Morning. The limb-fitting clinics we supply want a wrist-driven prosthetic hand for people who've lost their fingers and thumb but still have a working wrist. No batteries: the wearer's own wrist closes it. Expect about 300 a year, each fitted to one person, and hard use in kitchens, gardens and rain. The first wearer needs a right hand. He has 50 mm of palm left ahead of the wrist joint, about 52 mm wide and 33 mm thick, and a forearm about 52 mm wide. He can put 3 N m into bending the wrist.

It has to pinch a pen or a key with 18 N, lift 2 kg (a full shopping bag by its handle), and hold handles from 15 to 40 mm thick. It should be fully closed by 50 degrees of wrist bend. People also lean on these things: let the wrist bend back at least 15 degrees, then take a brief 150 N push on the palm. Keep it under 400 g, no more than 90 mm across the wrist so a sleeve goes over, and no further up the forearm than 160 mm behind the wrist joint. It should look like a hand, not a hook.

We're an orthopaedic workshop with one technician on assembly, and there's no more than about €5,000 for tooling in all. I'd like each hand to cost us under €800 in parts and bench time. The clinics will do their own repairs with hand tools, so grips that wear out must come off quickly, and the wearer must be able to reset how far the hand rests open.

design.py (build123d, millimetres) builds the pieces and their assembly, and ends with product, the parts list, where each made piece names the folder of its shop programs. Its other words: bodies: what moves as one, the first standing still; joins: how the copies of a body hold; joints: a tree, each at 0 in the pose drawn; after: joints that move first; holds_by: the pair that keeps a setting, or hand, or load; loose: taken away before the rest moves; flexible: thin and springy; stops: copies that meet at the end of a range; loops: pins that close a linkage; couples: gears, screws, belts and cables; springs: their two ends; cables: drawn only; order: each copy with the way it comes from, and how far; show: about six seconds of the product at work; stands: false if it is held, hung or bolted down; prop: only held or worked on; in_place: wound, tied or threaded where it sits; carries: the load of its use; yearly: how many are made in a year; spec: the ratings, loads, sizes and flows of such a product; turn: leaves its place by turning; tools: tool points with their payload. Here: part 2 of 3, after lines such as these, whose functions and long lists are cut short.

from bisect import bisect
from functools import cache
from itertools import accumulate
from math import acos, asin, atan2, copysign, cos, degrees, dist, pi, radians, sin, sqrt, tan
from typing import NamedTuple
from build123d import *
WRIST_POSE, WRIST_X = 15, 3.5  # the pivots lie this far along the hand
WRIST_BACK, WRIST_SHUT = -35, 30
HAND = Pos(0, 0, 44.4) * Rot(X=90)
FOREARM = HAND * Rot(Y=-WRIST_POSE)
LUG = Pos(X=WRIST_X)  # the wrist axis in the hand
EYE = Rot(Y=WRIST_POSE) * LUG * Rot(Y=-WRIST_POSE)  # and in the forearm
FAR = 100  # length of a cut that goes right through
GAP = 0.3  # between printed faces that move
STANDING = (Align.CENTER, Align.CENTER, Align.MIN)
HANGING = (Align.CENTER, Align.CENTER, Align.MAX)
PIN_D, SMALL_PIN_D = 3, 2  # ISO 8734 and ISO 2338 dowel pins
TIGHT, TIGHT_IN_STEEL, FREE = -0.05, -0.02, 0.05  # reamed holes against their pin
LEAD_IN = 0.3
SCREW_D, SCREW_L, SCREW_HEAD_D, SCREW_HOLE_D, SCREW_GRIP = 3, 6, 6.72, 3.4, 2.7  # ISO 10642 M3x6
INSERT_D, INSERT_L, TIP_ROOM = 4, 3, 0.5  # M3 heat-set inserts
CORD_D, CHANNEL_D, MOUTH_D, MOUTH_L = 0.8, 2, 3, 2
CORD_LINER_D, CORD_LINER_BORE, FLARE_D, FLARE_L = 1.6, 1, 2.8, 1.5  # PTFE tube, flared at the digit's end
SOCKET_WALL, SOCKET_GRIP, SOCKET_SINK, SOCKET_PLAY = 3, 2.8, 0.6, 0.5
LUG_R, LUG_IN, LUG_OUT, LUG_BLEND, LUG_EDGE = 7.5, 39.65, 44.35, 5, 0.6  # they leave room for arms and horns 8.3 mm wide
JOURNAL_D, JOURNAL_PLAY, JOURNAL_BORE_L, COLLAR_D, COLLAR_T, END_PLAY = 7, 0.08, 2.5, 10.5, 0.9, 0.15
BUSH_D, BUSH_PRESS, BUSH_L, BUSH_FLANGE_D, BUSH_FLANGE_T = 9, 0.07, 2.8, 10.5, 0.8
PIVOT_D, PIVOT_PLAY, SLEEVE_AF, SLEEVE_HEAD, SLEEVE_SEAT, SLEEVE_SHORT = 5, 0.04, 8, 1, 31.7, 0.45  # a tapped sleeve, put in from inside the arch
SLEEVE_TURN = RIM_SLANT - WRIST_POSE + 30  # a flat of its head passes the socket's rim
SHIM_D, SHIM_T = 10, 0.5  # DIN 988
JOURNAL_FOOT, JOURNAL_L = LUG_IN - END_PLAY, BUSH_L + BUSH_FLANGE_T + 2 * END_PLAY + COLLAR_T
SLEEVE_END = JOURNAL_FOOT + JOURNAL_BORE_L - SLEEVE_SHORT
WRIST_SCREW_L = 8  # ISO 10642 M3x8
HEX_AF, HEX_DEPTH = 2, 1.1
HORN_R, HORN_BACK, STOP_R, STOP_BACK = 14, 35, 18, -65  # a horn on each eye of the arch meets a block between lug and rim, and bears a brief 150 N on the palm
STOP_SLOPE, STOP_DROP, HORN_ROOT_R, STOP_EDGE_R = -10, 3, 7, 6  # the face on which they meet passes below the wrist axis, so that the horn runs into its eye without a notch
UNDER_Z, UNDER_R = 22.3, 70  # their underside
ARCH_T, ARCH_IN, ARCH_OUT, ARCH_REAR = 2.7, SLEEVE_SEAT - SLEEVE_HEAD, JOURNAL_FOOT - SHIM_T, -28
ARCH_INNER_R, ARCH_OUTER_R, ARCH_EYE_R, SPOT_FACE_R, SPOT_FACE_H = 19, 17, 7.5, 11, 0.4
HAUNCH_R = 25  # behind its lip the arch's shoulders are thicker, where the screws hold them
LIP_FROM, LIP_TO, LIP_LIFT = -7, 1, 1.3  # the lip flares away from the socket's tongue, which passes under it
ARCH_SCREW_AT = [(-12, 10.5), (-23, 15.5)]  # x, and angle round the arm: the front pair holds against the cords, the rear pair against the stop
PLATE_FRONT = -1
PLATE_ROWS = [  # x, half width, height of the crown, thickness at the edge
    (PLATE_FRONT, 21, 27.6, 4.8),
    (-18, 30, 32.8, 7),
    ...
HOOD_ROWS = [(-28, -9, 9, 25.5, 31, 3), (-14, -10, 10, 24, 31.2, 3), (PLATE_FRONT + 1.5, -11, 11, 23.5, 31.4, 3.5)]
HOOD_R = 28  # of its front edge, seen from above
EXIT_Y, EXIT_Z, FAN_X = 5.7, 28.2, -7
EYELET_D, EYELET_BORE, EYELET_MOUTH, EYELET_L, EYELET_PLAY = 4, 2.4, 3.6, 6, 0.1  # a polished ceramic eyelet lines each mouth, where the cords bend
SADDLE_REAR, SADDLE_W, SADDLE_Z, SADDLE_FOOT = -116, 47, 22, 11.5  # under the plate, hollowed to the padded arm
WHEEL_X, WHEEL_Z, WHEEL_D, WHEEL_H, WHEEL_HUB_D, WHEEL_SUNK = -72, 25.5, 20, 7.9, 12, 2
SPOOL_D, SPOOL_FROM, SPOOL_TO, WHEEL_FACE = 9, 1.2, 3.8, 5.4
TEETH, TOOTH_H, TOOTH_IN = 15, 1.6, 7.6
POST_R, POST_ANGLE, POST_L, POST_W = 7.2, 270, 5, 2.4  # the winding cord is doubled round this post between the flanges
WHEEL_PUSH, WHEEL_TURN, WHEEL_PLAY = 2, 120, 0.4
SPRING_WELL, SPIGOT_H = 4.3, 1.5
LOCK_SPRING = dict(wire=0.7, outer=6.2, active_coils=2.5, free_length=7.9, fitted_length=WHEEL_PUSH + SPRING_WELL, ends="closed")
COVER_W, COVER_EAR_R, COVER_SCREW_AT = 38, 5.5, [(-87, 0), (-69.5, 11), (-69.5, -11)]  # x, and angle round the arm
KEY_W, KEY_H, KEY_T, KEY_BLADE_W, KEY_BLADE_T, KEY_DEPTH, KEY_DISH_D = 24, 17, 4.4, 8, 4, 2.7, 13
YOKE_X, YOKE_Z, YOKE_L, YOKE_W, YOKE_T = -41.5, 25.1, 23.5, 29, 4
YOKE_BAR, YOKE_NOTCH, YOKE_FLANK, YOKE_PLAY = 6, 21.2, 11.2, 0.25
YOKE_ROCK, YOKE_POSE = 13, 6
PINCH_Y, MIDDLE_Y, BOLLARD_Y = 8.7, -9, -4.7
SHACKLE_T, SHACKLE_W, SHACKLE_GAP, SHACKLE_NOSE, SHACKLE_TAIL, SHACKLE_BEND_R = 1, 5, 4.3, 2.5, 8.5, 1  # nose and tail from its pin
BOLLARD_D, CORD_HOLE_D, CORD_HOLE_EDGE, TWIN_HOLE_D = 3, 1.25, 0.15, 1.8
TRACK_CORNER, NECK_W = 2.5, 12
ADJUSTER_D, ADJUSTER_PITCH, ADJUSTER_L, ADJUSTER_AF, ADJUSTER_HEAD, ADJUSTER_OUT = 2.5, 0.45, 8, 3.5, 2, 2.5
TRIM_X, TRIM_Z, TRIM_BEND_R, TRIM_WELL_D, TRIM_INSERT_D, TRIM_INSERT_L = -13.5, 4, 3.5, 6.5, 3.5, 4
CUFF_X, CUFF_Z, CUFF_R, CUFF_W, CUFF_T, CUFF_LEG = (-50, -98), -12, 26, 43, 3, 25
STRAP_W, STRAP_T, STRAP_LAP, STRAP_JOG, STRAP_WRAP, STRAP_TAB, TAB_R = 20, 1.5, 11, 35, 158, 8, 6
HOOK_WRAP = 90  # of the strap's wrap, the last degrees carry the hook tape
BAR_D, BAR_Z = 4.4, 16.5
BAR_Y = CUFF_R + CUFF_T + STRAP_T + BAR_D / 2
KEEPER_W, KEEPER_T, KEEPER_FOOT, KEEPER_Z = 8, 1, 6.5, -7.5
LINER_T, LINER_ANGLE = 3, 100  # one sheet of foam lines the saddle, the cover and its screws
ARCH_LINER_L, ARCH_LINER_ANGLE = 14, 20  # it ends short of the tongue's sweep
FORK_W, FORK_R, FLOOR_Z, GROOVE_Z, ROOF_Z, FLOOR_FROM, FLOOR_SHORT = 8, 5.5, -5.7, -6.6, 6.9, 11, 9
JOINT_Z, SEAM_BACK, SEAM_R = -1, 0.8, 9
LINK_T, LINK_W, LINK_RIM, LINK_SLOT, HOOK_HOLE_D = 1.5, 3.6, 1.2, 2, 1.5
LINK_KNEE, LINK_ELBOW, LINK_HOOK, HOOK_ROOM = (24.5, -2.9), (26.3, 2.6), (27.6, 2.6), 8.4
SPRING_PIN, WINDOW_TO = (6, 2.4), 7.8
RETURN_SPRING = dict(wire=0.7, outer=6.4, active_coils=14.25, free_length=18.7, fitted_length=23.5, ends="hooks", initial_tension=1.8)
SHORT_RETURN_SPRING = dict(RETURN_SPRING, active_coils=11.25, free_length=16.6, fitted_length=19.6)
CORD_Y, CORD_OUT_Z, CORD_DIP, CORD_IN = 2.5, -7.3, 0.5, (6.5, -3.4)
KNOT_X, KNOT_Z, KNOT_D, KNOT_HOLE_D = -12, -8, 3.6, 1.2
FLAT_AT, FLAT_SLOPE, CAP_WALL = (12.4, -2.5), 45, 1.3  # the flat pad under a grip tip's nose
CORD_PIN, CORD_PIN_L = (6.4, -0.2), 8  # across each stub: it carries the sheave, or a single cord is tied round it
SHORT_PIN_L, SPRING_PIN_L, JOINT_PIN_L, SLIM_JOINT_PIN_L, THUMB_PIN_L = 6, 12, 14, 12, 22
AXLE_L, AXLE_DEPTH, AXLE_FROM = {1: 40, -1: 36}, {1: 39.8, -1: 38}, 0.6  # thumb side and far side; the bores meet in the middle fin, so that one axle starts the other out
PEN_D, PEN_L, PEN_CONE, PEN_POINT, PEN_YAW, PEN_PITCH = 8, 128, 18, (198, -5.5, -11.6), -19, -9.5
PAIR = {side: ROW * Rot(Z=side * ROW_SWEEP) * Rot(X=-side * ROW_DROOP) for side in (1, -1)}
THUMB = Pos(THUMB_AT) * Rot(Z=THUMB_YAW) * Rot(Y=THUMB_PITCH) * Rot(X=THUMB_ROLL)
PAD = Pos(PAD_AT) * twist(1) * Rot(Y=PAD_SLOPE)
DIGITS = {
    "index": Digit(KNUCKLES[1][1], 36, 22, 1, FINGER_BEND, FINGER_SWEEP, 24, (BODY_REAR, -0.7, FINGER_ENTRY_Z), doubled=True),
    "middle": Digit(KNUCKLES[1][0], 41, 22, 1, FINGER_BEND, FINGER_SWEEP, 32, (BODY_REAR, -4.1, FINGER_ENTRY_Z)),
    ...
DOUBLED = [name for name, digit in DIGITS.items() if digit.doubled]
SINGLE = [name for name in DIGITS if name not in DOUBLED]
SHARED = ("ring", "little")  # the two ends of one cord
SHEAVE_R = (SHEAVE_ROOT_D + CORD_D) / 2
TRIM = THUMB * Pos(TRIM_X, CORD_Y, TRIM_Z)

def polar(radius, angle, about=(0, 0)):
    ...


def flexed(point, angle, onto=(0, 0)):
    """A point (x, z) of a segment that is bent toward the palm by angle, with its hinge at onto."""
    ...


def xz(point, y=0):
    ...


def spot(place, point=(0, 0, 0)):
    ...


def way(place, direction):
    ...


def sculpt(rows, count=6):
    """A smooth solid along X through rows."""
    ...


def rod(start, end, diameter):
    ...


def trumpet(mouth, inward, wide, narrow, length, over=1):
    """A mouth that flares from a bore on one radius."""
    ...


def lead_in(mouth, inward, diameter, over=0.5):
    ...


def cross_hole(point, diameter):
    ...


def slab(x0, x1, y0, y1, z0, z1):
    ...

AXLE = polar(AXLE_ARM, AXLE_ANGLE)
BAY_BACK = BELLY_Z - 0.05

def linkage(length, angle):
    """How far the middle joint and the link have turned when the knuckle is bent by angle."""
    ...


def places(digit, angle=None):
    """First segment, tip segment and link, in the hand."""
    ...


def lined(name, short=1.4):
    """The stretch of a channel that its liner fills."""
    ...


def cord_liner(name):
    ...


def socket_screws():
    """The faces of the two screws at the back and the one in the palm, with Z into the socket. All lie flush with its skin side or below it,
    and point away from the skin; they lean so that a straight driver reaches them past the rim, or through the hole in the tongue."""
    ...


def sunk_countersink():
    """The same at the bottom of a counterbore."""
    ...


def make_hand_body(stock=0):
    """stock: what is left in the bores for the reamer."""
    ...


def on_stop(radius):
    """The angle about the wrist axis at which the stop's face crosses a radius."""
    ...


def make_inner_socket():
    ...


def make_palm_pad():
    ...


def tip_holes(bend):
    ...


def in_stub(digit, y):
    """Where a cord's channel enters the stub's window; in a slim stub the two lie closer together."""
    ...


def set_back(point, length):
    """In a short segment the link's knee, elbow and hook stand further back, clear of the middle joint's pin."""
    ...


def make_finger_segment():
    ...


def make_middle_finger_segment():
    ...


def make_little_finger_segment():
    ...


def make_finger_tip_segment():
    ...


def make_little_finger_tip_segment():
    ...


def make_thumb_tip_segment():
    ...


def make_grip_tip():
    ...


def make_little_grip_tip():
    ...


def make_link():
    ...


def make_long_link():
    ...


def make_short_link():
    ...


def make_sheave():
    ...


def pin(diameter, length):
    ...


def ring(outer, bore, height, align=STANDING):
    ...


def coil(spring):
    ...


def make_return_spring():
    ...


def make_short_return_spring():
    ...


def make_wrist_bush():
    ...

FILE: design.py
def make_wrist_journal():
    with BuildPart() as journal:
        Cylinder((JOURNAL_D - JOURNAL_PLAY) / 2, JOURNAL_L, align=STANDING)
        chamfer(journal.edges().sort_by(Axis.Z)[0], LEAD_IN)
        with Locations((0, 0, JOURNAL_L)):
            Cylinder(COLLAR_D / 2, COLLAR_T, align=HANGING)
            CounterSinkHole(SCREW_HOLE_D / 2, SCREW_HEAD_D / 2, counter_sink_angle=90)
        Cylinder(PIVOT_D / 2, JOURNAL_BORE_L, align=STANDING, mode=Mode.SUBTRACT)
    return journal.part


def make_wrist_sleeve():
    with BuildPart() as sleeve:
        Cylinder((PIVOT_D - PIVOT_PLAY) / 2, SLEEVE_END - SLEEVE_SEAT, align=STANDING)
        chamfer(sleeve.edges().sort_by(Axis.Z)[-1], LEAD_IN)
        with BuildSketch():
            RegularPolygon(SLEEVE_AF / 2, 6, major_radius=False)
        extrude(amount=-SLEEVE_HEAD)
        Hole(SCREW_D / 2)
    return sleeve.part


def hoop(half, lift, corner):
    """Front view of the arch's inside or outside: the plate's curve, round shoulders and straight arms."""
    with BuildSketch(Plane.YZ) as profile:
        with Locations((0, UNDER_Z - UNDER_R)):
            Circle(UNDER_R + lift)
        with Locations((0, -2 * ARCH_EYE_R)):
            Rectangle(2 * half, FAR, align=(Align.CENTER, Align.MIN), mode=Mode.INTERSECT)
        fillet(profile.vertices().group_by(Axis.Y)[-1], corner)
    return profile.sketch


def under(x, angle=0):
    """A place on the underside of arch or plate, with Z toward the arm."""
    return Pos(x, 0, UNDER_Z - UNDER_R) * Rot(X=angle) * Pos(Z=UNDER_R + 0.1) * Rot(X=180)


def forearm_room(x0=-2 * FAR, x1=FAR, lift=0):
    return Solid.make_cylinder(UNDER_R + lift, x1 - x0, Plane((x0, 0, UNDER_Z - UNDER_R), x_dir=(0, 0, -1), z_dir=(1, 0, 0)))


def padded_arm():
    return Solid.make_cylinder(CUFF_R + LINER_T, 2 * FAR, Plane((-2 * FAR, 0, ARM_Z), x_dir=(0, 0, -1), z_dir=(1, 0, 0)))


ARM_Z = SADDLE_Z - LINER_T - CUFF_R
ARCH_SCREWS = [under(x, side * angle) for x, angle in ARCH_SCREW_AT for side in (1, -1)]
COVER_SCREWS = [under(x, angle) for x, angle in COVER_SCREW_AT]
PLATE_SCREWS = ARCH_SCREWS + COVER_SCREWS


def make_arch(stock=0):
    pivot = (EYE.position.X, EYE.position.Z)
    with BuildPart() as arch:
        extrude(hoop(ARCH_OUT + SPOT_FACE_H, ARCH_T, ARCH_OUTER_R), FAR / 2, both=True)
        haunch, lip = hoop(ARCH_IN, 0, HAUNCH_R), hoop(ARCH_IN, 0, ARCH_INNER_R).moved(Pos(Z=LIP_LIFT))
        loft([inside.moved(Pos(X=x)) for inside, x in ((haunch, -FAR), (haunch, LIP_FROM), (lip, LIP_TO), (lip, FAR))], ruled=True, mode=Mode.SUBTRACT)

        # side view: the arm, its eye, and the horn, whose underside is the stop
        root, tip = (on_stop(radius) - WRIST_BACK - WRIST_POSE for radius in (ARCH_EYE_R, HORN_R))
        with BuildSketch(Plane.XZ):
            with BuildLine():
                eye = CenterArc(pivot, ARCH_EYE_R, 245, 115 + root)
                horn = CenterArc(pivot, HORN_R, tip, HORN_BACK - tip)
                Line(eye @ 1, horn @ 0)
                front = Spline(horn @ 1, (5.5, 9.1), (0, 14.5), (-0.6, 19), (0.6, 26), tangents=[(-5, 1), (0.2, 1)])
                rear = Spline((ARCH_REAR, 14), (-21, 6), (-11.5, -1.5), eye @ 0, tangents=[(1, -1.3), eye % 0])
                Polyline(front @ 1, (ARCH_REAR, 26), rear @ 0)
            make_face()
            fillet(vertices().sort_by_distance(eye @ 1)[0], HORN_ROOT_R)
        extrude(amount=FAR / 2, both=True, mode=Mode.INTERSECT)

        # spot faces for the shims, pockets for the sleeves' heads, and the holes
        for side in (1, -1):
            with BuildSketch(Plane.XZ.offset(side * ARCH_OUT)):
                SlotCenterPoint(polar(SPOT_FACE_R / 2, 0, pivot), pivot, 2 * SPOT_FACE_R)
            extrude(amount=side, mode=Mode.SUBTRACT)
        with BuildSketch(Plane.XZ):
            with Locations(pivot):
                RegularPolygon((SLEEVE_AF + GAP) / 2, 6, major_radius=False, rotation=SLEEVE_TURN)
        extrude(amount=SLEEVE_SEAT, both=True, mode=Mode.SUBTRACT)
        add(cross_hole(pivot, PIVOT_D - stock), mode=Mode.SUBTRACT)
        add([sunk_countersink().moved(screw) for screw in ARCH_SCREWS], mode=Mode.SUBTRACT)
    return arch.part


# ---------------------------------------------------------------- forearm plate and tensioner

def crown(x, half, top, edge):
    """A section of the forearm plate, before its underside is hollowed."""
    low = UNDER_Z - UNDER_R + sqrt(UNDER_R**2 - half**2)
    with BuildSketch(Plane.YZ.offset(x)) as profile:
        with BuildLine():
            arc = ThreePointArc((half, low + edge), (0, top), (-half, low + edge))
            Polyline(arc @ 1, (-half, 0), (half, 0), arc @ 0)
        make_face()
        fillet(profile.vertices().group_by(Axis.Y)[-1], 1.2)
    return profile.sketch


def ratchet(z, play=0):
    """A crown of saw teeth with no flat tops: the cords' pull draws it down the ramps onto the upright flanks."""
    with BuildPart() as tooth:
        for angle, height in ((0, TOOTH_H), (360 / TEETH - 0.5, 0.02)):
            with BuildSketch(Plane.XZ.rotated((0, 0, angle))):
                with Locations((TOOTH_IN - play, z - 0.5)):
                    Rectangle(WHEEL_D / 2 - 0.2 - TOOTH_IN + 2 * play, 0.5 + height + play / 3, align=Align.MIN)
        loft(ruled=True)
    return [tooth.part.moved(place) for place in PolarLocations(0, TEETH).local_locations]


def cover_form(play=0):
    """The cover under wheel and yoke, before its underside is hollowed."""
    with BuildPart() as form:
        with BuildSketch():
            front, half, ear = ARCH_REAR - 0.4 + 2 * play, COVER_W / 2 + play, COVER_SCREW_AT[0][0] - COVER_EAR_R - play
            Polygon((front, half), (WHEEL_X - 4, half), (ear, COVER_EAR_R + play), (ear, -COVER_EAR_R - play), (WHEEL_X - 4, -half), (front, -half), align=None)
            fillet(vertices().filter_by_position(Axis.X, ear - 1, WHEEL_X), COVER_EAR_R)
        extrude(amount=FAR)
        add(forearm_room(lift=ARCH_T), mode=Mode.INTERSECT)
    return form.part


CORD_Z = YOKE_Z + YOKE_T / 2
SPOOL_R = (SPOOL_D + CORD_D) / 2
YOKE_TRAVEL = round(SPOOL_R * radians(WHEEL_TURN), 1)
YOKE_Y = {"index": PINCH_Y, "thumb": PINCH_Y, "middle": MIDDLE_Y,
          "ring": BOLLARD_Y + (BOLLARD_D + CORD_HOLE_D) / 2, "little": BOLLARD_Y - (BOLLARD_D + CORD_HOLE_D) / 2}
EXIT_X = PLATE_FRONT + 0.5


def yoke_blank():
    """Seen from above: a bar with two horns at each end."""
    apex = YOKE_W / 2 / cos(radians(YOKE_FLANK))
    x, y = YOKE_L / 2, apex - YOKE_L / 2 * tan(radians(YOKE_FLANK))
    with BuildSketch(mode=Mode.PRIVATE) as blank:
        Polygon((x, y), (0, apex), (-x, y), (-x, -y), (0, -apex), (x, -y), align=None)
        with GridLocations(YOKE_BAR + YOKE_L, 0, 2, 1):
            RectangleRounded(YOKE_L, YOKE_NOTCH, 0.6, mode=Mode.SUBTRACT)
        fillet(vertices().filter_by(lambda corner: abs(corner.X) > YOKE_BAR), 0.8)
        fillet(vertices().filter_by_position(Axis.X, -1, 1), YOKE_W / 2)
        with Locations((0.2 - YOKE_BAR / 2, BOLLARD_Y)):
            Circle(BOLLARD_D / 2)
    return blank.sketch


def track(inset=0):
    """The yoke's room, in which it can rock at every setting."""
    reach = yoke_blank().moved(Rot(Z=YOKE_ROCK)).bounding_box().max.X + YOKE_TRAVEL
    with BuildSketch(mode=Mode.PRIVATE) as outline:
        with Locations((YOKE_X, 0)):
            RectangleRounded(2 * (reach - inset), YOKE_W + 2 * (YOKE_PLAY - inset), TRACK_CORNER - inset)
    return outline.sketch


def shackle_groove(past=0):
    """The shackle's way. Its ends in the plate stop the wheel; in the cover it runs on past them."""
    half, high = SHACKLE_W / 2 + YOKE_PLAY, SHACKLE_GAP / 2 + SHACKLE_T + YOKE_PLAY
    return slab(YOKE_X - YOKE_TRAVEL - SHACKLE_TAIL - past, YOKE_X + YOKE_TRAVEL + SHACKLE_NOSE + past, -half, half, CORD_Z - high, CORD_Z + high)


def plate_channel(side):
    """Where the cords enter and leave the plate's nose."""
    return Vector(FAN_X, side * EXIT_Y, CORD_Z + 0.5), Vector(EXIT_X, side * EXIT_Y, EXIT_Z)


def make_forearm_plate():
    with BuildPart() as plate:
        loft([crown(*row) for row in PLATE_ROWS])
        with BuildPart():
            add(sculpt(HOOD_ROWS))
            with Locations((EXIT_X - sqrt(HOOD_R**2 - EXIT_Y**2), 0)):
                Cylinder(HOOD_R, FAR, mode=Mode.INTERSECT)
        add(forearm_room(), mode=Mode.SUBTRACT)

        # the saddle, and the arch's seat ahead of it
        with BuildPart():
            with BuildSketch(Plane.XZ):
                Polygon((SADDLE_REAR, SADDLE_FOOT), (ARCH_REAR, SADDLE_FOOT), (ARCH_REAR, YOKE_Z), (SADDLE_REAR - 8, YOKE_Z), align=None)
            saddle = extrude(amount=SADDLE_W / 2, both=True)
            fillet(saddle.edges().group_by(Axis.Z)[0].filter_by(Axis.X), 0.6)
            add(forearm_room(lift=1), mode=Mode.INTERSECT)
            add(padded_arm(), mode=Mode.SUBTRACT)
        add(forearm_room(ARCH_REAR - 0.2, lift=ARCH_T), mode=Mode.SUBTRACT)

        # strap slots, each closed by a round bar
        for x in CUFF_X:
            for side in (1, -1):
                with Locations((x, side * BAR_Y, BAR_Z)):
                    Box(STRAP_W + 2, BAR_D + 2 * STRAP_T + 3, FAR, mode=Mode.SUBTRACT)
                add(rod((x - STRAP_W / 2 - 3, side * BAR_Y, BAR_Z), (x + STRAP_W / 2 + 3, side * BAR_Y, BAR_Z), BAR_D))

        # the cover's recess, and the wheel's well with the ratchet in its ceiling
        add(cover_form(0.2), mode=Mode.SUBTRACT)
        with BuildPart(mode=Mode.PRIVATE) as well:
            Cylinder((WHEEL_D + WHEEL_PLAY) / 2, WHEEL_Z + WHEEL_FACE, align=STANDING)
            Cylinder((WHEEL_HUB_D + WHEEL_PLAY) / 2, FAR, align=STANDING)
            add(ratchet(WHEEL_Z + WHEEL_FACE, GAP))
        add(well.part.moved(Pos(X=WHEEL_X)), mode=Mode.SUBTRACT)

        # the yoke's track, the shackle's groove, and the fan that gathers the cords into the seats of two eyelets
        with BuildSketch():
            add(track())
            with Locations((WHEEL_X, 0)):
                Rectangle(WHEEL_D, NECK_W, align=(Align.MIN, Align.CENTER))
            wide, narrow = YOKE_W / 2, EXIT_Y + EYELET_D / 2 + GAP
            Polygon((YOKE_X, -wide), (FAN_X, -narrow), (FAN_X, narrow), (YOKE_X, wide), align=None)
        extrude(amount=YOKE_Z + YOKE_T + YOKE_PLAY, mode=Mode.SUBTRACT)
        add(shackle_groove(), mode=Mode.SUBTRACT)
        for side in (1, -1):
            throat, mouth = plate_channel(side)
            along = (mouth - throat).normalized()
            add(rod(throat - along * GAP, mouth + along, EYELET_D + EYELET_PLAY), mode=Mode.SUBTRACT)
        for screw in PLATE_SCREWS:
            add(rod(screw.position, spot(screw, (0, 0, -SCREW_L - TIP_ROOM)), INSERT_D), mode=Mode.SUBTRACT)
    return plate.part


def make_tension_wheel():
    with BuildPart() as wheel:
        Cylinder(WHEEL_D / 2, WHEEL_FACE, align=STANDING)
        Cylinder(WHEEL_HUB_D / 2, WHEEL_H, align=STANDING)
        chamfer(wheel.edges().sort_by(Axis.Z)[-1], 0.5)
        add(ring(2 * WHEEL_D, SPOOL_D, SPOOL_TO - SPOOL_FROM).moved(Pos(Z=SPOOL_FROM)), mode=Mode.SUBTRACT)
        add(ratchet(WHEEL_FACE))
        Cylinder(LOCK_SPRING["outer"] / 2 + GAP, SPRING_WELL, align=STANDING, mode=Mode.SUBTRACT)
        with Locations((0, 0, WHEEL_H)):
            Box(KEY_BLADE_W + GAP, KEY_BLADE_T + GAP, KEY_DEPTH, align=HANGING, mode=Mode.SUBTRACT)
        with BuildSketch():
            with PolarLocations(POST_R, 1, POST_ANGLE):
                SlotOverall(POST_L, POST_W, rotation=90)
        extrude(amount=WHEEL_FACE)
    return wheel.part


def make_tensioner_cover():
    with BuildPart() as cover:
        extrude(track(GAP), UNDER_Z + ARCH_T + 0.05)
        split(bisect_by=Plane.YZ.offset(ARCH_REAR - 0.4), keep=Keep.BOTTOM)
        add(cover_form())
        add(padded_arm(), mode=Mode.SUBTRACT)
        with Locations((WHEEL_X, 0, WHEEL_Z - WHEEL_PUSH)):
            Cylinder((WHEEL_D + 2 * WHEEL_PLAY) / 2, WHEEL_H, align=STANDING, mode=Mode.SUBTRACT)
            spigot = LOCK_SPRING["outer"] / 2 - LOCK_SPRING["wire"] - 0.2
            Cone(spigot, spigot - LEAD_IN, SPIGOT_H, align=STANDING)
        add(shackle_groove(past=3), mode=Mode.SUBTRACT)
        add([sunk_countersink().moved(screw) for screw in COVER_SCREWS], mode=Mode.SUBTRACT)
    return cover.part


def yoke_holes():
    """Mouth, direction and diameter of the countersunk holes for the cords, from both faces of the bar.
    The two beside the bollard are drilled from the front only, and run out tangent to its round."""
    knotted = {MIDDLE_Y: CORD_HOLE_D, PINCH_Y: TWIN_HOLE_D}
    faces = {1: {**knotted, **{YOKE_Y[name]: CORD_HOLE_D for name in SHARED}}, -1: knotted}
    return [(Vector(side * YOKE_BAR / 2, y, YOKE_T / 2), Vector(-side, 0, 0), diameter) for side, holes in faces.items() for y, diameter in holes.items()]


def make_cord_yoke():
    with BuildPart() as yoke:
        extrude(yoke_blank(), YOKE_T)
        for at, along, diameter in yoke_holes():
            add([rod(at, at + along * YOKE_BAR, diameter), lead_in(at, along, diameter)], mode=Mode.SUBTRACT)
        Hole((SMALL_PIN_D + FREE) / 2)
    return yoke.part


def make_yoke_shackle():
    """A strip bent to a U. The winding cord passes through its crown, and is knotted inside."""
    with BuildPart() as shackle:
        for wall, mode in ((SHACKLE_T, Mode.ADD), (0, Mode.SUBTRACT)):
            with BuildSketch(Plane.XZ):
                with Locations((SHACKLE_NOSE, 0)):
                    Rectangle(SHACKLE_NOSE + SHACKLE_TAIL - SHACKLE_T + wall, SHACKLE_GAP + 2 * wall, align=(Align.MAX, Align.CENTER))
                fillet(vertices().group_by(Axis.X)[0], SHACKLE_BEND_R + wall)
            extrude(amount=SHACKLE_W / 2, both=True, mode=mode)
        Hole((SMALL_PIN_D + TIGHT_IN_STEEL) / 2)
        with Locations(Plane((-SHACKLE_TAIL, 0, 0), z_dir=(-1, 0, 0))):
            CounterSinkHole(TWIN_HOLE_D / 2, TWIN_HOLE_D / 2 + LEAD_IN, counter_sink_angle=90)
    return shackle.part


def make_cord_adjuster():
    with BuildPart() as screw:
        Cylinder(ADJUSTER_D / 2, ADJUSTER_L, align=STANDING)
        chamfer(screw.edges().sort_by(Axis.Z)[-1], LEAD_IN)
        with BuildSketch():
            RegularPolygon(ADJUSTER_AF / 2, 6, major_radius=False)
        extrude(amount=-ADJUSTER_HEAD)
        with Locations((0, 0, ADJUSTER_L)):
            CounterSinkHole(CORD_HOLE_D / 2, CORD_HOLE_D / 2 + CORD_HOLE_EDGE, counter_sink_angle=90)
    return screw.part


def make_lock_spring():
    return coil(LOCK_SPRING)


def make_key():
    with BuildPart() as key:
        foot = KEY_DEPTH + WHEEL_SUNK + WHEEL_PUSH + GAP
        with BuildSketch(Plane.XZ):
            Polygon((KEY_W / 2 - 3, foot), (KEY_W / 2, foot + 7), (KEY_W / 2, foot + KEY_H), (-KEY_W / 2, foot + KEY_H), (-KEY_W / 2, foot + 7), (3 - KEY_W / 2, foot), align=None)
            fillet(vertices(), 2)
        extrude(amount=KEY_T / 2, both=True)
        fillet(key.edges().filter_by(Plane.XZ), 0.7)
        Box(KEY_BLADE_W, KEY_BLADE_T, foot + 1, align=STANDING)
        chamfer(key.edges().group_by(Axis.Z)[0], 0.4)
        for side in (1, -1):
            add(rod((0, side * (KEY_T / 2 - 0.5), foot + KEY_H / 2), (0, side * KEY_T, foot + KEY_H / 2), KEY_DISH_D), mode=Mode.SUBTRACT)
    return key.part


# ---------------------------------------------------------------- cuff
# A band starts at the origin along X and is as wide as Y. Its steps are straight lengths, or (angle, inner radius), turning up if positive.

def strap_steps():
    """Loop side outward: from the sewn end round one bar, under the arm, round the other bar and back over itself."""
    bar, hang, jog = BAR_D / 2, BAR_Z - CUFF_Z, radians(STRAP_JOG)
    slant = [((BAR_D + STRAP_T) * cos(jog) - plies * PLY) / sin(jog) for plies in (1, 2)]
    return [STRAP_LAP, (STRAP_JOG, bar), slant[0], (-180 - STRAP_JOG, bar), hang, (180, CUFF_R + CUFF_T), hang, (-180 - STRAP_JOG, bar), slant[1], (STRAP_JOG, bar),
            hang - strap_drop(slant[1]), (-STRAP_WRAP, CUFF_R + CUFF_T + 2 * PLY), STRAP_TAB]


def strap_drop(slant):
    """How far below its bar the strap hangs straight again."""
    return (BAR_D + STRAP_T) * sin(radians(STRAP_JOG)) + slant * cos(radians(STRAP_JOG))


def keeper_steps():
    ramp = (STRAP_T - 3 * KEEPER_T * (1 - cos(radians(STRAP_JOG)))) / sin(radians(STRAP_JOG))
    up, down = (STRAP_JOG, KEEPER_T), (-STRAP_JOG, KEEPER_T)
    return [KEEPER_FOOT, up, ramp, down, STRAP_W + 1, down, ramp, up, KEEPER_FOOT]


PLY = STRAP_T + 0.02
HOOK_STEPS = [(HOOK_WRAP, CUFF_R + CUFF_T + PLY)]
CUFF_STEPS = [CUFF_LEG, (180, CUFF_R), CUFF_LEG]
LINER_STEPS = [(LINER_ANGLE, CUFF_R)]
LINER_L = ARCH_REAR - SADDLE_REAR - 1
ARCH_LINER_STEPS = [(ARCH_LINER_ANGLE, UNDER_R - LINER_T)]


def band(steps, thickness, width):
    with BuildPart() as cloth:
        here = Location()
        for step in steps:
            with BuildSketch(Plane.YZ, mode=Mode.PRIVATE) as cut:
                Rectangle(width, thickness, align=(Align.CENTER, Align.MIN))
            if isinstance(step, tuple):
                angle, radius = step
                centre = Pos(Z=radius + thickness if angle > 0 else -radius)
                revolve(cut.sketch.moved(here), Axis((here * centre).position, (0, -copysign(1, angle), 0)), abs(angle))
                here = here * centre * Rot(Y=-angle) * centre.inverse()
            else:
                extrude(cut.sketch.moved(here), step)
                here = here * Pos(X=step)
    return cloth.part, here

def make_strap():
    with BuildPart() as strap:
        webbing, end = band(strap_steps(), STRAP_T, STRAP_W)
        add(webbing)
        tab = strap.faces().sort_by_distance(spot(end, (1, 0, STRAP_T / 2))).filter_by(lambda face: abs(face.area - STRAP_T * STRAP_W) < 0.01)[0]
        fillet(tab.edges().sort_by(SortBy.LENGTH)[:2], TAB_R)
    return strap.part


def make_hook_tape():
    return band(HOOK_STEPS, STRAP_T, STRAP_W)[0]


def make_cuff_pad():
    return band(CUFF_STEPS, CUFF_T, CUFF_W)[0]


def make_strap_keeper():
    return band(keeper_steps(), KEEPER_T, KEEPER_W)[0]


def make_plate_liner():
    return band(LINER_STEPS, LINER_T, LINER_L)[0]


def make_arch_liner():
    return band(ARCH_LINER_STEPS, LINER_T, ARCH_LINER_L)[0]


# ---------------------------------------------------------------- bought parts

def make_screw(length=SCREW_L):
    with BuildPart() as screw:
        Cylinder(SCREW_D / 2, length, align=HANGING)
        chamfer(screw.edges().sort_by(Axis.Z)[0], LEAD_IN)
        Cone(SCREW_D / 2, SCREW_HEAD_D / 2, (SCREW_HEAD_D - SCREW_D) / 2, align=HANGING)
        with BuildSketch():
            RegularPolygon(HEX_AF / 2, 6, major_radius=False)
        extrude(amount=-HEX_DEPTH, mode=Mode.SUBTRACT)
    return screw.part


def make_cord_eyelet():
    with BuildPart() as eyelet:
        add(ring(EYELET_D, EYELET_BORE, EYELET_L))
        for z, inward in ((0, 1), (EYELET_L, -1)):
            add(trumpet((0, 0, z), (0, 0, inward), EYELET_MOUTH, EYELET_BORE, FLARE_L), mode=Mode.SUBTRACT)
    return eyelet.part


def make_pen():
    with BuildPart() as pen:
        with BuildSketch():
            Polygon((0, 0), (0, 0.5), (-3, 1.2), (-9, 2.7), (-9, 3), (-PEN_CONE, PEN_D / 2 - 0.3), (-PEN_CONE, PEN_D / 2), (1 - PEN_L, PEN_D / 2), (-PEN_L, PEN_D / 2 - 1), (-PEN_L, 0), align=None)
        revolve(axis=Axis.X)
    return pen.part


# ---------------------------------------------------------------- where the copies stand

FIRST, TIP, LINK = ({name: HAND * places(digit)[k] for name, digit in DIGITS.items()} for k in range(3))
PIVOTS = [Rot(X=-90 * side) for side in (1, -1)]  # Z outward along the wrist axis
WHEEL = FOREARM * Pos(WHEEL_X, 0, WHEEL_Z)
PEN = HAND * Pos(PEN_POINT) * Rot(Z=PEN_YAW) * Rot(Y=PEN_PITCH)
FLAT = Rot(X=90) * Pos(Z=-LINK_T / 2)
SHACKLE = FOREARM * Pos(YOKE_X, 0, CORD_Z)
EYELETS = [FOREARM * Plane(throat, z_dir=mouth - throat).location for throat, mouth in map(plate_channel, (1, -1))]
YOKE = FOREARM * Pos(YOKE_X, 0, YOKE_Z) * Rot(Z=YOKE_POSE)
STUB = {name: TIP[name] * Pos(X=digit.tip) for name, digit in DIGITS.items()}


def across(point, length, side=1):
    """A pin along Y, centred on a segment and pushed in from one side."""
    return Pos(xz(point, -side * length / 2)) * Rot(X=-90 * side)


def axle_place(side, point):
    return HAND * PAIR[side] * Pos(xz(point, side * AXLE_FROM)) * Rot(X=-90 * side)


def spring_ends(name):
    """Where the return spring's hooks bear on its pin and in the link."""
    a, b = spot(FIRST[name], xz(SPRING_PIN)), spot(LINK[name], xz(set_back(LINK_HOOK, DIGITS[name].length)) - xz(AXLE))
    along = (b - a).normalized()
    start = a - along * SMALL_PIN_D / 2
    return start, start + along * (SHORT_RETURN_SPRING if name == "little" else RETURN_SPRING)["fitted_length"]


def spring_place(name):
    start, end = spring_ends(name)
    return Plane(start, z_dir=end - start).location


def laid(origin, along, up):
    return FOREARM * Plane(origin, x_dir=along, z_dir=up).location


if __name__ == "__main__":
    segment, tip, grip, strip, sheave, spring = make_finger_segment(), make_finger_tip_segment(), make_grip_tip(), make_link(), make_sheave(), make_return_spring()
    screw, insert, short_pin, cord_pin = make_screw(), ring(INSERT_D, SCREW_D, INSERT_L, HANGING), pin(SMALL_PIN_D, SHORT_PIN_L), pin(PIN_D, CORD_PIN_L)
    keeper_end = band(keeper_steps(), KEEPER_T, KEEPER_W)[1]
    assembly = Compound(children=[
        FOREARM * make_forearm_plate(),  # Forearm plate-1
        FOREARM * make_arch(),  # Arch-1
        WHEEL * make_tension_wheel(),  # Tension wheel-1
        WHEEL * Pos(Z=-WHEEL_PUSH) * make_lock_spring(),  # Lock spring-1
        FOREARM * make_tensioner_cover(),  # Tensioner cover-1
        YOKE * make_cord_yoke(),  # Cord yoke-1
        SHACKLE * make_yoke_shackle(),  # Yoke shackle-1
        SHACKLE * Pos(Z=-SHORT_PIN_L / 2) * short_pin,  # Yoke pin-1
        *[place * make_cord_eyelet() for place in EYELETS],  # Cord eyelet
        WHEEL * Pos(Z=WHEEL_H - KEY_DEPTH) * make_key(),  # Key-1
        *[FOREARM * place * screw for place in PLATE_SCREWS],  # Screw
        *[HAND * place * screw for place in socket_screws()],  # Screw
        *[FOREARM * place * Pos(Z=-SCREW_GRIP) * insert for place in PLATE_SCREWS],  # Insert
        *[HAND * place * Pos(Z=-SOCKET_GRIP) * insert for place in socket_screws()],  # Insert
        FOREARM * Pos((SADDLE_REAR + ARCH_REAR) / 2, 0, ARM_Z) * Rot(X=180 + LINER_ANGLE / 2) * Pos(Z=-CUFF_R - LINER_T) * Rot(Z=-90) * make_plate_liner(),  # Plate liner-1
        FOREARM * under(ARCH_REAR + ARCH_LINER_L / 2, ARCH_LINER_ANGLE / 2) * Pos(Z=0.1) * Rot(Z=-90) * make_arch_liner(),  # Arch liner-1
        *[laid((x, -CUFF_R - CUFF_T, CUFF_Z + CUFF_LEG), (0, 0, -1), (0, 1, 0)) * make_cuff_pad() for x in CUFF_X],  # Cuff pad
        *[laid((x, BAR_D / 2 - BAR_Y - 0.02, BAR_Z - strap_drop(strap_steps()[2]) - STRAP_LAP), (0, 0, 1), (0, -1, 0)) * make_strap() for x in CUFF_X],  # Strap
        *[FOREARM * Pos(x, 0, CUFF_Z) * Rot(X=90 - STRAP_WRAP) * Pos(Z=-HOOK_STEPS[0][1] - STRAP_T) * Rot(Z=90) * make_hook_tape() for x in CUFF_X],  # Hook tape
        *[laid((x - keeper_end.position.X / 2, -CUFF_R - CUFF_T, KEEPER_Z), (1, 0, 0), (0, -1, 0)) * make_strap_keeper() for x in CUFF_X],  # Strap keeper
        *[FOREARM * EYE * Rot(Y=-SLEEVE_TURN) * side * Pos(Z=SLEEVE_SEAT) * make_wrist_sleeve() for side in PIVOTS],  # Wrist sleeve
        *[FOREARM * EYE * side * Pos(Z=ARCH_OUT) * ring(SHIM_D, PIVOT_D, SHIM_T) for side in PIVOTS],  # Wrist shim
        *[FOREARM * EYE * side * Pos(Z=JOURNAL_FOOT) * make_wrist_journal() for side in PIVOTS],  # Wrist journal
        *[FOREARM * EYE * side * Pos(Z=JOURNAL_FOOT + JOURNAL_L) * make_screw(WRIST_SCREW_L) for side in PIVOTS],  # Wrist screw, thread lock
        *[HAND * LUG * side * Pos(Z=LUG_IN + BUSH_L) * make_wrist_bush() for side in PIVOTS],  # Wrist bush
        HAND * make_hand_body(),  # Hand body-1
        HAND * make_inner_socket(),  # Inner socket-1
        HAND * PAD * make_palm_pad(),  # Palm pad-1
        HAND * TRIM * ring(TRIM_INSERT_D, ADJUSTER_D, TRIM_INSERT_L, HANGING),  # Adjuster insert-1
        HAND * TRIM * Pos(Z=ADJUSTER_OUT) * Rot(X=180) * make_cord_adjuster(),  # Cord adjuster-1
        HAND * cord_liner("index"),  # Index cord liner-1
        HAND * cord_liner("middle"),  # Middle cord liner-1
        HAND * cord_liner("ring"),  # Ring cord liner-1
        HAND * cord_liner("little"),  # Little cord liner-1
        HAND * cord_liner("thumb"),  # Thumb cord liner-1
        *[axle_place(1, at) * pin(PIN_D, AXLE_L[1]) for at in ((0, 0), AXLE)],  # Finger axle
        *[axle_place(-1, at) * pin(PIN_D, AXLE_L[-1]) for at in ((0, 0), AXLE)],  # Short finger axle
        *[HAND * THUMB * across(at, THUMB_PIN_L, -1) * pin(PIN_D, THUMB_PIN_L) for at in ((0, 0), AXLE)],  # Thumb axle
        *[FIRST[name] * segment for name in ("index", "ring", "thumb")],  # Finger segment
        FIRST["middle"] * make_middle_finger_segment(),  # Middle finger segment-1
        FIRST["little"] * make_little_finger_segment(),  # Little finger segment-1
        *[TIP[name] * tip for name in ("index", "middle", "ring")],  # Finger tip segment
        TIP["little"] * make_little_finger_tip_segment(),  # Little finger tip segment-1
        TIP["thumb"] * make_thumb_tip_segment(),  # Thumb tip segment-1
        *[STUB[name] * grip for name in ("index", "middle", "ring", "thumb")],  # Grip tip
        STUB["little"] * make_little_grip_tip(),  # Little grip tip-1
        *[LINK[name] * FLAT * strip for name in ("index", "ring", "thumb")],  # Link
        LINK["middle"] * FLAT * make_long_link(),  # Long link-1
        LINK["little"] * FLAT * make_short_link(),  # Short link-1
        *[spring_place(name) * spring for name in DIGITS if name != "little"],  # Return spring
        spring_place("little") * make_short_return_spring(),  # Short return spring-1
        *[FIRST[name] * across(SPRING_PIN, SPRING_PIN_L) * pin(SMALL_PIN_D, SPRING_PIN_L) for name in DIGITS],  # Anchor pin
        *[TIP[name] * across((0, 0), JOINT_PIN_L) * pin(PIN_D, JOINT_PIN_L) for name in DIGITS if name != "little"],  # Joint pin
        TIP["little"] * across((0, 0), SLIM_JOINT_PIN_L) * pin(PIN_D, SLIM_JOINT_PIN_L),  # Short joint pin-1
        *[TIP[name] * across(tip_holes(digit.bend)[1][0], SHORT_PIN_L) * short_pin for name, digit in DIGITS.items()],  # Crank pin
        *[STUB[name] * Pos(xz(CORD_PIN)) * sheave for name in DOUBLED],  # Sheave
        *[STUB[name] * Pos(xz(CORD_PIN)) * Pos(Z=-CORD_PIN_L / 2) * cord_pin for name in DOUBLED],  # Sheave pin
        *[STUB[name] * Pos(xz(CORD_PIN)) * Pos(Z=-CORD_PIN_L / 2) * cord_pin for name in SINGLE],  # Cord pin
        PEN * make_pen(),  # Pen-1
    ])


# ---------------------------------------------------------------- how it moves

def plate_way(name):
    return plate_channel(1 if name == "thumb" else -1)


def yoke_span(name, rock):
    """The cord from the yoke to the plate's nose, with the yoke at that angle."""
    yoke = Pos(YOKE_X, 0, CORD_Z) * Rot(Z=rock)
    return (spot(yoke, (YOKE_BAR / 2, YOKE_Y[name], 0)) - plate_way(name)[0]).length


def wrist_span(name, wrist):
    """The cord that lies open over the wrist, which is bent on from its pose by wrist."""
    return (spot(LUG * Rot(Y=-WRIST_POSE - wrist) * EYE.inverse(), plate_way(name)[1]) - Vector(DIGITS[name].entry)).length


def guides(digit):
    """The two ends of the floor on which the cord slides through a first segment."""
    return [(x, FLOOR_Z + CORD_D / 2 + 0.1) for x in (FLOOR_FROM, digit.length - FLOOR_SHORT)]


def digit_span(digit, angle):
    """The cord that lies open under both joints of a digit: once, or out to the sheave and back."""
    rear, front = guides(digit)
    mouth = flexed(CORD_IN, digit.bend + linkage(digit.length, angle)[0], (digit.length, JOINT_Z))
    return sum(dist((BAY_BACK, z), flexed(rear, angle)) + dist(front, mouth) for z in (CORD_OUT_Z, KNOT_Z)[:1 + digit.doubled])


def knuckle_angle(name, wrist, rock):
    """Where its cord holds a digit; at 0 it is on its stop, and the cord is slack."""
    digit = DIGITS[name]
    drawn = wrist_span(name, wrist) - wrist_span(name, 0) + yoke_span(name, rock) - yoke_span(name, YOKE_POSE)
    return bisect(range(10 * digit.sweep), drawn - digit_span(digit, digit.pose), key=lambda tenths: -digit_span(digit, tenths / 10)) / 10


def ratio(name):
    """Degrees at the knuckle for each degree at the wrist, from the pose to the tight pinch, in which the yoke lies on its horns."""
    return round((knuckle_angle(name, WRIST_SHUT, -YOKE_ROCK) - DIGITS[name].pose) / WRIST_SHUT, 2)


YOKE_RANGE = [-YOKE_ROCK - YOKE_POSE, YOKE_ROCK - YOKE_POSE]
WRIST_SLACK = max(round(0.2 - digit.pose / ratio(name), 1) for name, digit in DIGITS.items())  # the first digit is fully open


def cable(stations):
    return {"d": CORD_D, "finish": "#cfdc4a plastic", "through": [[body, spot(place, at), way(place, heading)] for body, place, at, heading in stations]}


def backward(stations):
    return [(body, place, at, -Vector(heading)) for body, place, at, heading in reversed(stations)]


def cord_way(name):
    """From the yoke over the wrist, through the body and along the digit to the pin in its tip; a doubled cord turns there, and goes back to the body."""
    digit, first, tip = DIGITS[name], f"{name} first", f"{name} tip"
    path, ahead, side = lined(name), (1, 0, 0), copysign(1, digit.lead)
    stacked = Vector(0, 0, {"ring": CORD_D / 2, "little": -CORD_D / 2}.get(name, 0))
    abreast = Vector(0, *polar(0.7, {"index": 0, "middle": 90, "little": 180, "ring": 270, "thumb": 0}[name]))
    throat, mouth = (point + abreast for point in plate_way(name))
    forward = (mouth - throat).normalized()
    leaves, enters = spot(Rot(Y=-WRIST_POSE), mouth), Vector(digit.entry) + stacked
    hole = YOKE_Y[name] + {"thumb": CORD_D / 2, "index": -CORD_D / 2}.get(name, 0)
    rear, front = guides(digit)
    out, home = ([(first, FIRST[name], xz(rear, y), ahead), (first, FIRST[name], xz(front, y), ahead), (tip, TIP[name], xz(CORD_IN, y), (1, 0, 0.2)),
                  (tip, STUB[name], in_stub(digit, y), (1, 0, 0.1))] for y in (digit.lead, -digit.lead))
    radius = SHEAVE_R if digit.doubled else (PIN_D + CORD_D) / 2
    stations = [
        *(("yoke", YOKE, (x, hole, YOKE_T / 2), ahead) for x in (-YOKE_BAR / 2, YOKE_BAR / 2)),
        ("forearm", FOREARM, throat, forward),
        ("forearm", FOREARM, mouth - forward * 1.5, forward),
        ("forearm", HAND, leaves, enters - leaves),
        ("hand", HAND, enters, enters - leaves),
        *(("hand", HAND, path @ (k / 8), path % (k / 8)) for k in range(name not in SHARED, 9)),
        *out,
        *((tip, STUB[name], xz(CORD_PIN) + Vector(polar(radius, side * angle)), polar(1, side * (angle - 90))) for angle in (90, 0, -90, -180)[:4 - digit.doubled]),
    ]
    if not digit.doubled:
        return stations
    fast_end = [((KNOT_X, KNOT_Z), (-1, 0))]
    if name == "thumb":
        fast_end = [((TRIM_X + TRIM_BEND_R, KNOT_Z), (-1, 0)), ((TRIM_X, KNOT_Z + TRIM_BEND_R), (0, 1)), ((TRIM_X, TRIM_Z + ADJUSTER_OUT + ADJUSTER_HEAD), (0, 1))]
    return [*stations, *backward(home), *(("hand", HAND * digit.seat, xz(at, CORD_Y), xz(heading)) for at, heading in [((BAY_BACK, KNOT_Z), (-1, 0)), *fast_end])]


def shared_way():
    """From the little finger back to the yoke, round its bollard, and out to the ring finger."""
    return [*backward(cord_way("little")), ("yoke", YOKE, (-(YOKE_BAR + BOLLARD_D + CORD_D) / 2, BOLLARD_Y, YOKE_T / 2), (0, 1, 0)), *cord_way("ring")]


def winding_way():
    """From the shackle over the spool, round the post and back; the two ends are knotted together inside the shackle."""
    def on_wheel(body, radius, angle, z, heading):
        return body, WHEEL, (*polar(radius, angle), z), polar(1, angle + heading)

    def leg(side):
        z, flank = middle + side * CORD_D / 2, polar(POST_R + side * (POST_W + CORD_D) / 2, POST_ANGLE)
        return [*(("shackle", SHACKLE, (x - SHACKLE_TAIL, 0, side * CORD_D / 2), (-1, 0, 0)) for x in (2 * SHACKLE_T, 0)),
                on_wheel("forearm", SPOOL_R, 80, z, 90), on_wheel("wheel", SPOOL_R, POST_ANGLE - 135, z, 90), on_wheel("wheel", SPOOL_R, POST_ANGLE - 80, z, 90),
                *(("wheel", WHEEL, (*polar(along * (POST_L - POST_W) / 2, POST_ANGLE + 90, flank), z), polar(1, POST_ANGLE + 90)) for along in (-1, 1))]

    middle = (SPOOL_FROM + SPOOL_TO) / 2
    beyond = Vector(polar(POST_R, POST_ANGLE)) + Vector(*polar((POST_L + CORD_D) / 2, POST_ANGLE + 90), middle)
    return [*leg(-1), ("wheel", WHEEL, beyond, polar(1, POST_ANGLE)), *backward(leg(1))]


def fingertip(name):
    return spot(STUB[name], xz(FLAT_AT))


def hinge(name, on, moves, place, **more):
    return {"name": name, "type": "hinge", "on": on, "moves": moves, "at": place.position, "axis": way(place, (0, 1, 0)), **more}


def digit_joints(name):
    digit = DIGITS[name]
    # Each range lies between the hinge's own shoulders; the cords use about half of it in the pinching digits, and most of it in the other three.
    curl, full = linkage(digit.length, digit.pose)[0], linkage(digit.length, digit.sweep)[0]
    return [
        hinge(f"{name} knuckle", "hand", f"{name} first", FIRST[name], range=[-digit.pose, digit.sweep - digit.pose]),
        hinge(f"{name} middle joint", f"{name} first", f"{name} tip", TIP[name], range=[round(-curl, 1), round(full - curl, 1)]),
        hinge(f"{name} link pivot", "hand", f"{name} link", LINK[name]),
    ]


# first segment, tip segment, link, grip tip, joint pin and return spring of each digit
COPIES = {
    "index": ("Finger segment-1", "Finger tip segment-1", "Link-1", "Grip tip-1", "Joint pin-1", "Return spring-1"),
    "middle": ("Middle finger segment-1", "Finger tip segment-2", "Long link-1", "Grip tip-2", "Joint pin-2", "Return spring-2"),
    "ring": ("Finger segment-2", "Finger tip segment-3", "Link-2", "Grip tip-3", "Joint pin-3", "Return spring-3"),
    "little": ("Little finger segment-1", "Little finger tip segment-1", "Short link-1", "Little grip tip-1", "Short joint pin-1", "Short return spring-1"),
    "thumb": ("Finger segment-3", "Thumb tip segment-1", "Link-3", "Grip tip-4", "Joint pin-4", "Return spring-4"),
}
NUMBER = {name: k for k, name in enumerate(DIGITS, 1)}
SHEAVES = {name: [f"Sheave-{k}"] for k, name in enumerate(DOUBLED, 1)}
STUB_PINS = {name: f"{piece}-{k}" for piece, names in (("Sheave pin", DOUBLED), ("Cord pin", SINGLE)) for k, name in enumerate(names, 1)}
IN_PLATE = range(1, len(PLATE_SCREWS) + 1)  # numbers of the screws and inserts
IN_BODY = range(IN_PLATE.stop, IN_PLATE.stop + len(socket_screws()))
AXLES = ["Finger axle-1", "Finger axle-2", "Short finger axle-1", "Short finger axle-2", "Thumb axle-1", "Thumb axle-2"]
LINERS = {name: f"{name.capitalize()} cord liner" for name in DIGITS}


def several(piece, *numbers):
    return [f"{piece}-{k}" for k in numbers]


def put(copies, place, side, travel):
    return {"put": [copies] if isinstance(copies, str) else copies, "from": way(place, side), "travel": travel}


def digit_bodies(name):
    (first, tip, strip, grip, joint_pin, spring), k = COPIES[name], NUMBER[name]
    return {
        f"{name} first": [first, joint_pin, f"Anchor pin-{k}", spring],
        f"{name} tip": [tip, grip, f"Crank pin-{k}", STUB_PINS[name], *SHEAVES.get(name, ())],
        f"{name} link": [strip],
    }


def digit_joins(name):
    (first, tip, _, grip, joint_pin, _), k = COPIES[name], NUMBER[name]
    return [[joint_pin, first, "press"], [f"Anchor pin-{k}", first, "press"], *([copy, tip, "press"] for copy in (f"Crank pin-{k}", STUB_PINS[name])), [grip, tip, "snap"]]


def digit_steps(name):
    """The spring is hooked into the link in the open; once the first segment is over both, its other hook is drawn to the window and pinned."""
    (first, tip, strip, _, joint_pin, spring), k = COPIES[name], NUMBER[name]
    return {"group": name, "steps": [
        {"put": [tip]},
        *(put(sheave, TIP[name], (0, 1, 0), 12) for sheave in SHEAVES.get(name, ())),
        put(STUB_PINS[name], TIP[name], (0, 0, 1), 12),
        put(strip, FIRST[name], (-1, 0, 0), 12),
        put(f"Crank pin-{k}", TIP[name], (0, 1, 0), 14),
        put(spring, FIRST[name], (0, 1, 0), 10),
        {"put": [first], "path": [spot(FIRST[name], xz(move)) - FIRST[name].position for move in ((-6, 0), (-3, -1), (-50, -1))]},
        put(joint_pin, FIRST[name], (0, 1, 0), 20),
        put(f"Anchor pin-{k}", FIRST[name], (0, 1, 0), 20),
    ]}


product = {
    "name": "Wrist-driven prosthetic hand",
    "yearly": 300,
    "pieces": {
        **{name: {"folder": name.lower().replace(" ", "_"), "material": material, "finish": finish} for names, material, finish in [
            (["Hand body", "Arch", "Forearm plate", "Finger segment", "Middle finger segment", "Little finger segment",
              "Finger tip segment", "Little finger tip segment", "Thumb tip segment"], "PA12", "gloss black paint"),
            (["Tension wheel", "Tensioner cover", "Key"], "PA12", "dark grey plastic"),
            (["Inner socket"], "HDPE", "#303234 plastic"),
            (["Grip tip", "Little grip tip", "Palm pad"], "silicone", "#2a2c2e rubber"),
            (["Wrist sleeve", "Cord adjuster"], "stainless steel 303", "stainless steel"),
            (["Wrist journal"], "stainless steel 303", "blackened stainless steel"),
            (["Cord yoke", "Yoke shackle", "Return spring", "Short return spring", "Lock spring"], "stainless steel 304", "stainless steel"),
            (["Link", "Long link", "Short link"], "stainless spring steel 301", "stainless steel"),
            (["Sheave"], "phosphor bronze", "bronze"),
            (["Wrist bush"], "acetal (POM)", "black plastic"),
            (["Cuff pad", "Strap", "Hook tape", "Strap keeper"], "fabric", "black fabric"),  # polyester spacer mesh, loop tape and hook tape
            (["Plate liner", "Arch liner"], "foam", "black foam"),
        ] for name in names},
        **{name: {"bought": f"ISO10642 M{SCREW_D}x{length}", "material": "stainless steel 304", "finish": finish} for name, length, finish in [
            ("Screw", SCREW_L, "stainless steel"), ("Wrist screw, thread lock", WRIST_SCREW_L, "blackened stainless steel")]},
        **{name: {"bought": f"ISO2338 {diameter}x{length}", "material": "stainless steel 303", "finish": "stainless steel"} for name, diameter, length in [
            ("Crank pin", SMALL_PIN_D, SHORT_PIN_L), ("Sheave pin", PIN_D, CORD_PIN_L), ("Cord pin", PIN_D, CORD_PIN_L), ("Anchor pin", SMALL_PIN_D, SPRING_PIN_L),
            ("Joint pin", PIN_D, JOINT_PIN_L), ("Short joint pin", PIN_D, SLIM_JOINT_PIN_L)]},
        **{name: {"bought": f"hardened dowel pin {diameter} m6 x {length}, stainless C1, ISO 8734", "material": "stainless steel 420", "finish": "stainless steel", "grams": grams}
           for name, diameter, length, grams in [("Finger axle", PIN_D, AXLE_L[1], 2.2), ("Short finger axle", PIN_D, AXLE_L[-1], 2),
                                                 ("Thumb axle", PIN_D, THUMB_PIN_L, 1.2), ("Yoke pin", SMALL_PIN_D, SHORT_PIN_L, 0.15)]},
        **{piece: {"bought": f"PTFE tube {CORD_LINER_BORE} x {CORD_LINER_D}, cut {lined(name).length:.0f} long, one end flared", "material": "ptfe", "finish": "white plastic", "grams": 0.2, "flexible": True}
           for name, piece in LINERS.items()},
        "Insert": {"bought": f"INSERT M{SCREW_D}x{INSERT_L}", "finish": "brass"},
        "Adjuster insert": {"bought": f"INSERT M{ADJUSTER_D}x{TRIM_INSERT_L}", "finish": "brass"},
        "Wrist shim": {"bought": f"shim ring {PIVOT_D} x {SHIM_D} x {SHIM_T}, stainless, DIN 988", "material": "stainless steel 304", "finish": "stainless steel", "grams": 0.23},
        "Cord eyelet": {"bought": f"ceramic thread eyelet {EYELET_BORE} x {EYELET_D} x {EYELET_L}, polished black alumina", "material": "ceramic", "finish": "gloss black", "grams": 0.16},
        "Pen": {"bought": f"ballpoint pen {PEN_D} x {PEN_L}", "material": "PP", "finish": "#a4a8ac plastic", "grams": 5, "prop": True},
    },
    "bodies": {
        "forearm": ["Forearm plate-1", "Arch-1"],
        "wheel": ["Tension wheel-1", "Lock spring-1"],
        "key": ["Key-1"],
        "shackle": ["Yoke shackle-1", "Yoke pin-1"],
        "yoke": ["Cord yoke-1"],
        "hand": ["Hand body-1", "Inner socket-1", "Palm pad-1", *AXLES, *(f"{piece}-1" for piece in LINERS.values()),
                 "Adjuster insert-1", "Cord adjuster-1", *several("Wrist bush", 1, 2), *several("Screw", *IN_BODY), *several("Insert", *IN_BODY)],
        **{body: copies for name in DIGITS for body, copies in digit_bodies(name).items()},
        "pen": ["Pen-1"],
    },
    "joins": [
        *(join for name in DIGITS for join in digit_joins(name)),
        *([copy, "Hand body-1", "press"] for copy in AXLES + several("Wrist bush", 1, 2) + several("Insert", *IN_BODY) + ["Adjuster insert-1"]),  # all inserts are melted in
        *([copy, "Forearm plate-1", "press"] for copy in several("Insert", *IN_PLATE)),
        ["Yoke pin-1", "Yoke shackle-1", "press"],
        *([copy, "Forearm plate-1", "glue"] for copy in several("Cord eyelet", 1, 2)),
        ["Palm pad-1", "Hand body-1", "snap"],
        ["Plate liner-1", "Forearm plate-1", "glue"],
        ["Plate liner-1", "Tensioner cover-1", "glue"],
        ["Arch liner-1", "Arch-1", "glue"],
        *([f"Strap-{k}", "Forearm plate-1", "sew"] for k in (1, 2)),  # looped round a bar and sewn to itself
        *([f"{piece}-{k}", f"Cuff pad-{k}", "sew"] for piece in ("Strap", "Strap keeper") for k in (1, 2)),
        *([f"Hook tape-{k}", f"Strap-{k}", "sew"] for k in (1, 2)),
    ],
    "joints": [
        # The wearer's wrist moves and holds this hinge. Extension ends on the arch's horns; flexion ends when the pinch is shut
        # and the yoke has rocked onto its horns. With the tensioner let out the hinge is clear to 60 degrees.
        hinge("wrist", "forearm", "hand", HAND * LUG, range=[WRIST_BACK, WRIST_SHUT], holds_by="hand"),
        *(joint for name in DIGITS for joint in digit_joints(name)),
        {"name": "shackle", "type": "slide", "on": "forearm", "moves": "shackle", "at": SHACKLE.position, "axis": way(SHACKLE, (1, 0, 0)), "range": [-YOKE_TRAVEL, YOKE_TRAVEL]},
        {"name": "yoke", "type": "hinge", "on": "shackle", "moves": "yoke", "at": SHACKLE.position, "axis": way(SHACKLE, (0, 0, 1)), "range": YOKE_RANGE, "holds_by": "load"},
        {"name": "tensioner", "type": "turn-slide", "on": "forearm", "moves": "wheel", "at": WHEEL.position, "axis": way(WHEEL, (0, 0, 1)),
         "range": {"slide": [-WHEEL_PUSH, 0], "turn": [-WHEEL_TURN, WHEEL_TURN]}, "after": {"tensioner.slide": -WHEEL_PUSH}, "holds_by": ["Tension wheel-1", "Forearm plate-1"]},
        {"name": "key", "type": "slide", "on": "wheel", "moves": "key", "at": WHEEL.position, "axis": way(WHEEL, (0, 0, 1)), "range": [0, 15], "loose": True},
        {"name": "pen", "type": "slide", "on": "hand", "moves": "pen", "at": PEN.position, "axis": way(PEN, (1, 0, 0)), "range": [0, 115], "loose": True},
    ],
    "loops": [{"between": [f"{name} link", f"{name} tip"], "at": spot(TIP[name], xz(tip_holes(digit.bend)[1][0])), "axis": way(TIP[name], (0, 1, 0))} for name, digit in DIGITS.items()],
    # Mean ratios. A cord only pulls: once a digit is on its open stop, its cord goes slack and the wrist moves on
    "couples": [
        *({"follows": f"{name} knuckle", "drive": "wrist", "ratio": ratio(name), "cable": True} for name in DIGITS),
        {"follows": "shackle", "drive": "tensioner.turn", "ratio": -YOKE_TRAVEL / WHEEL_TURN, "cable": True},
    ],
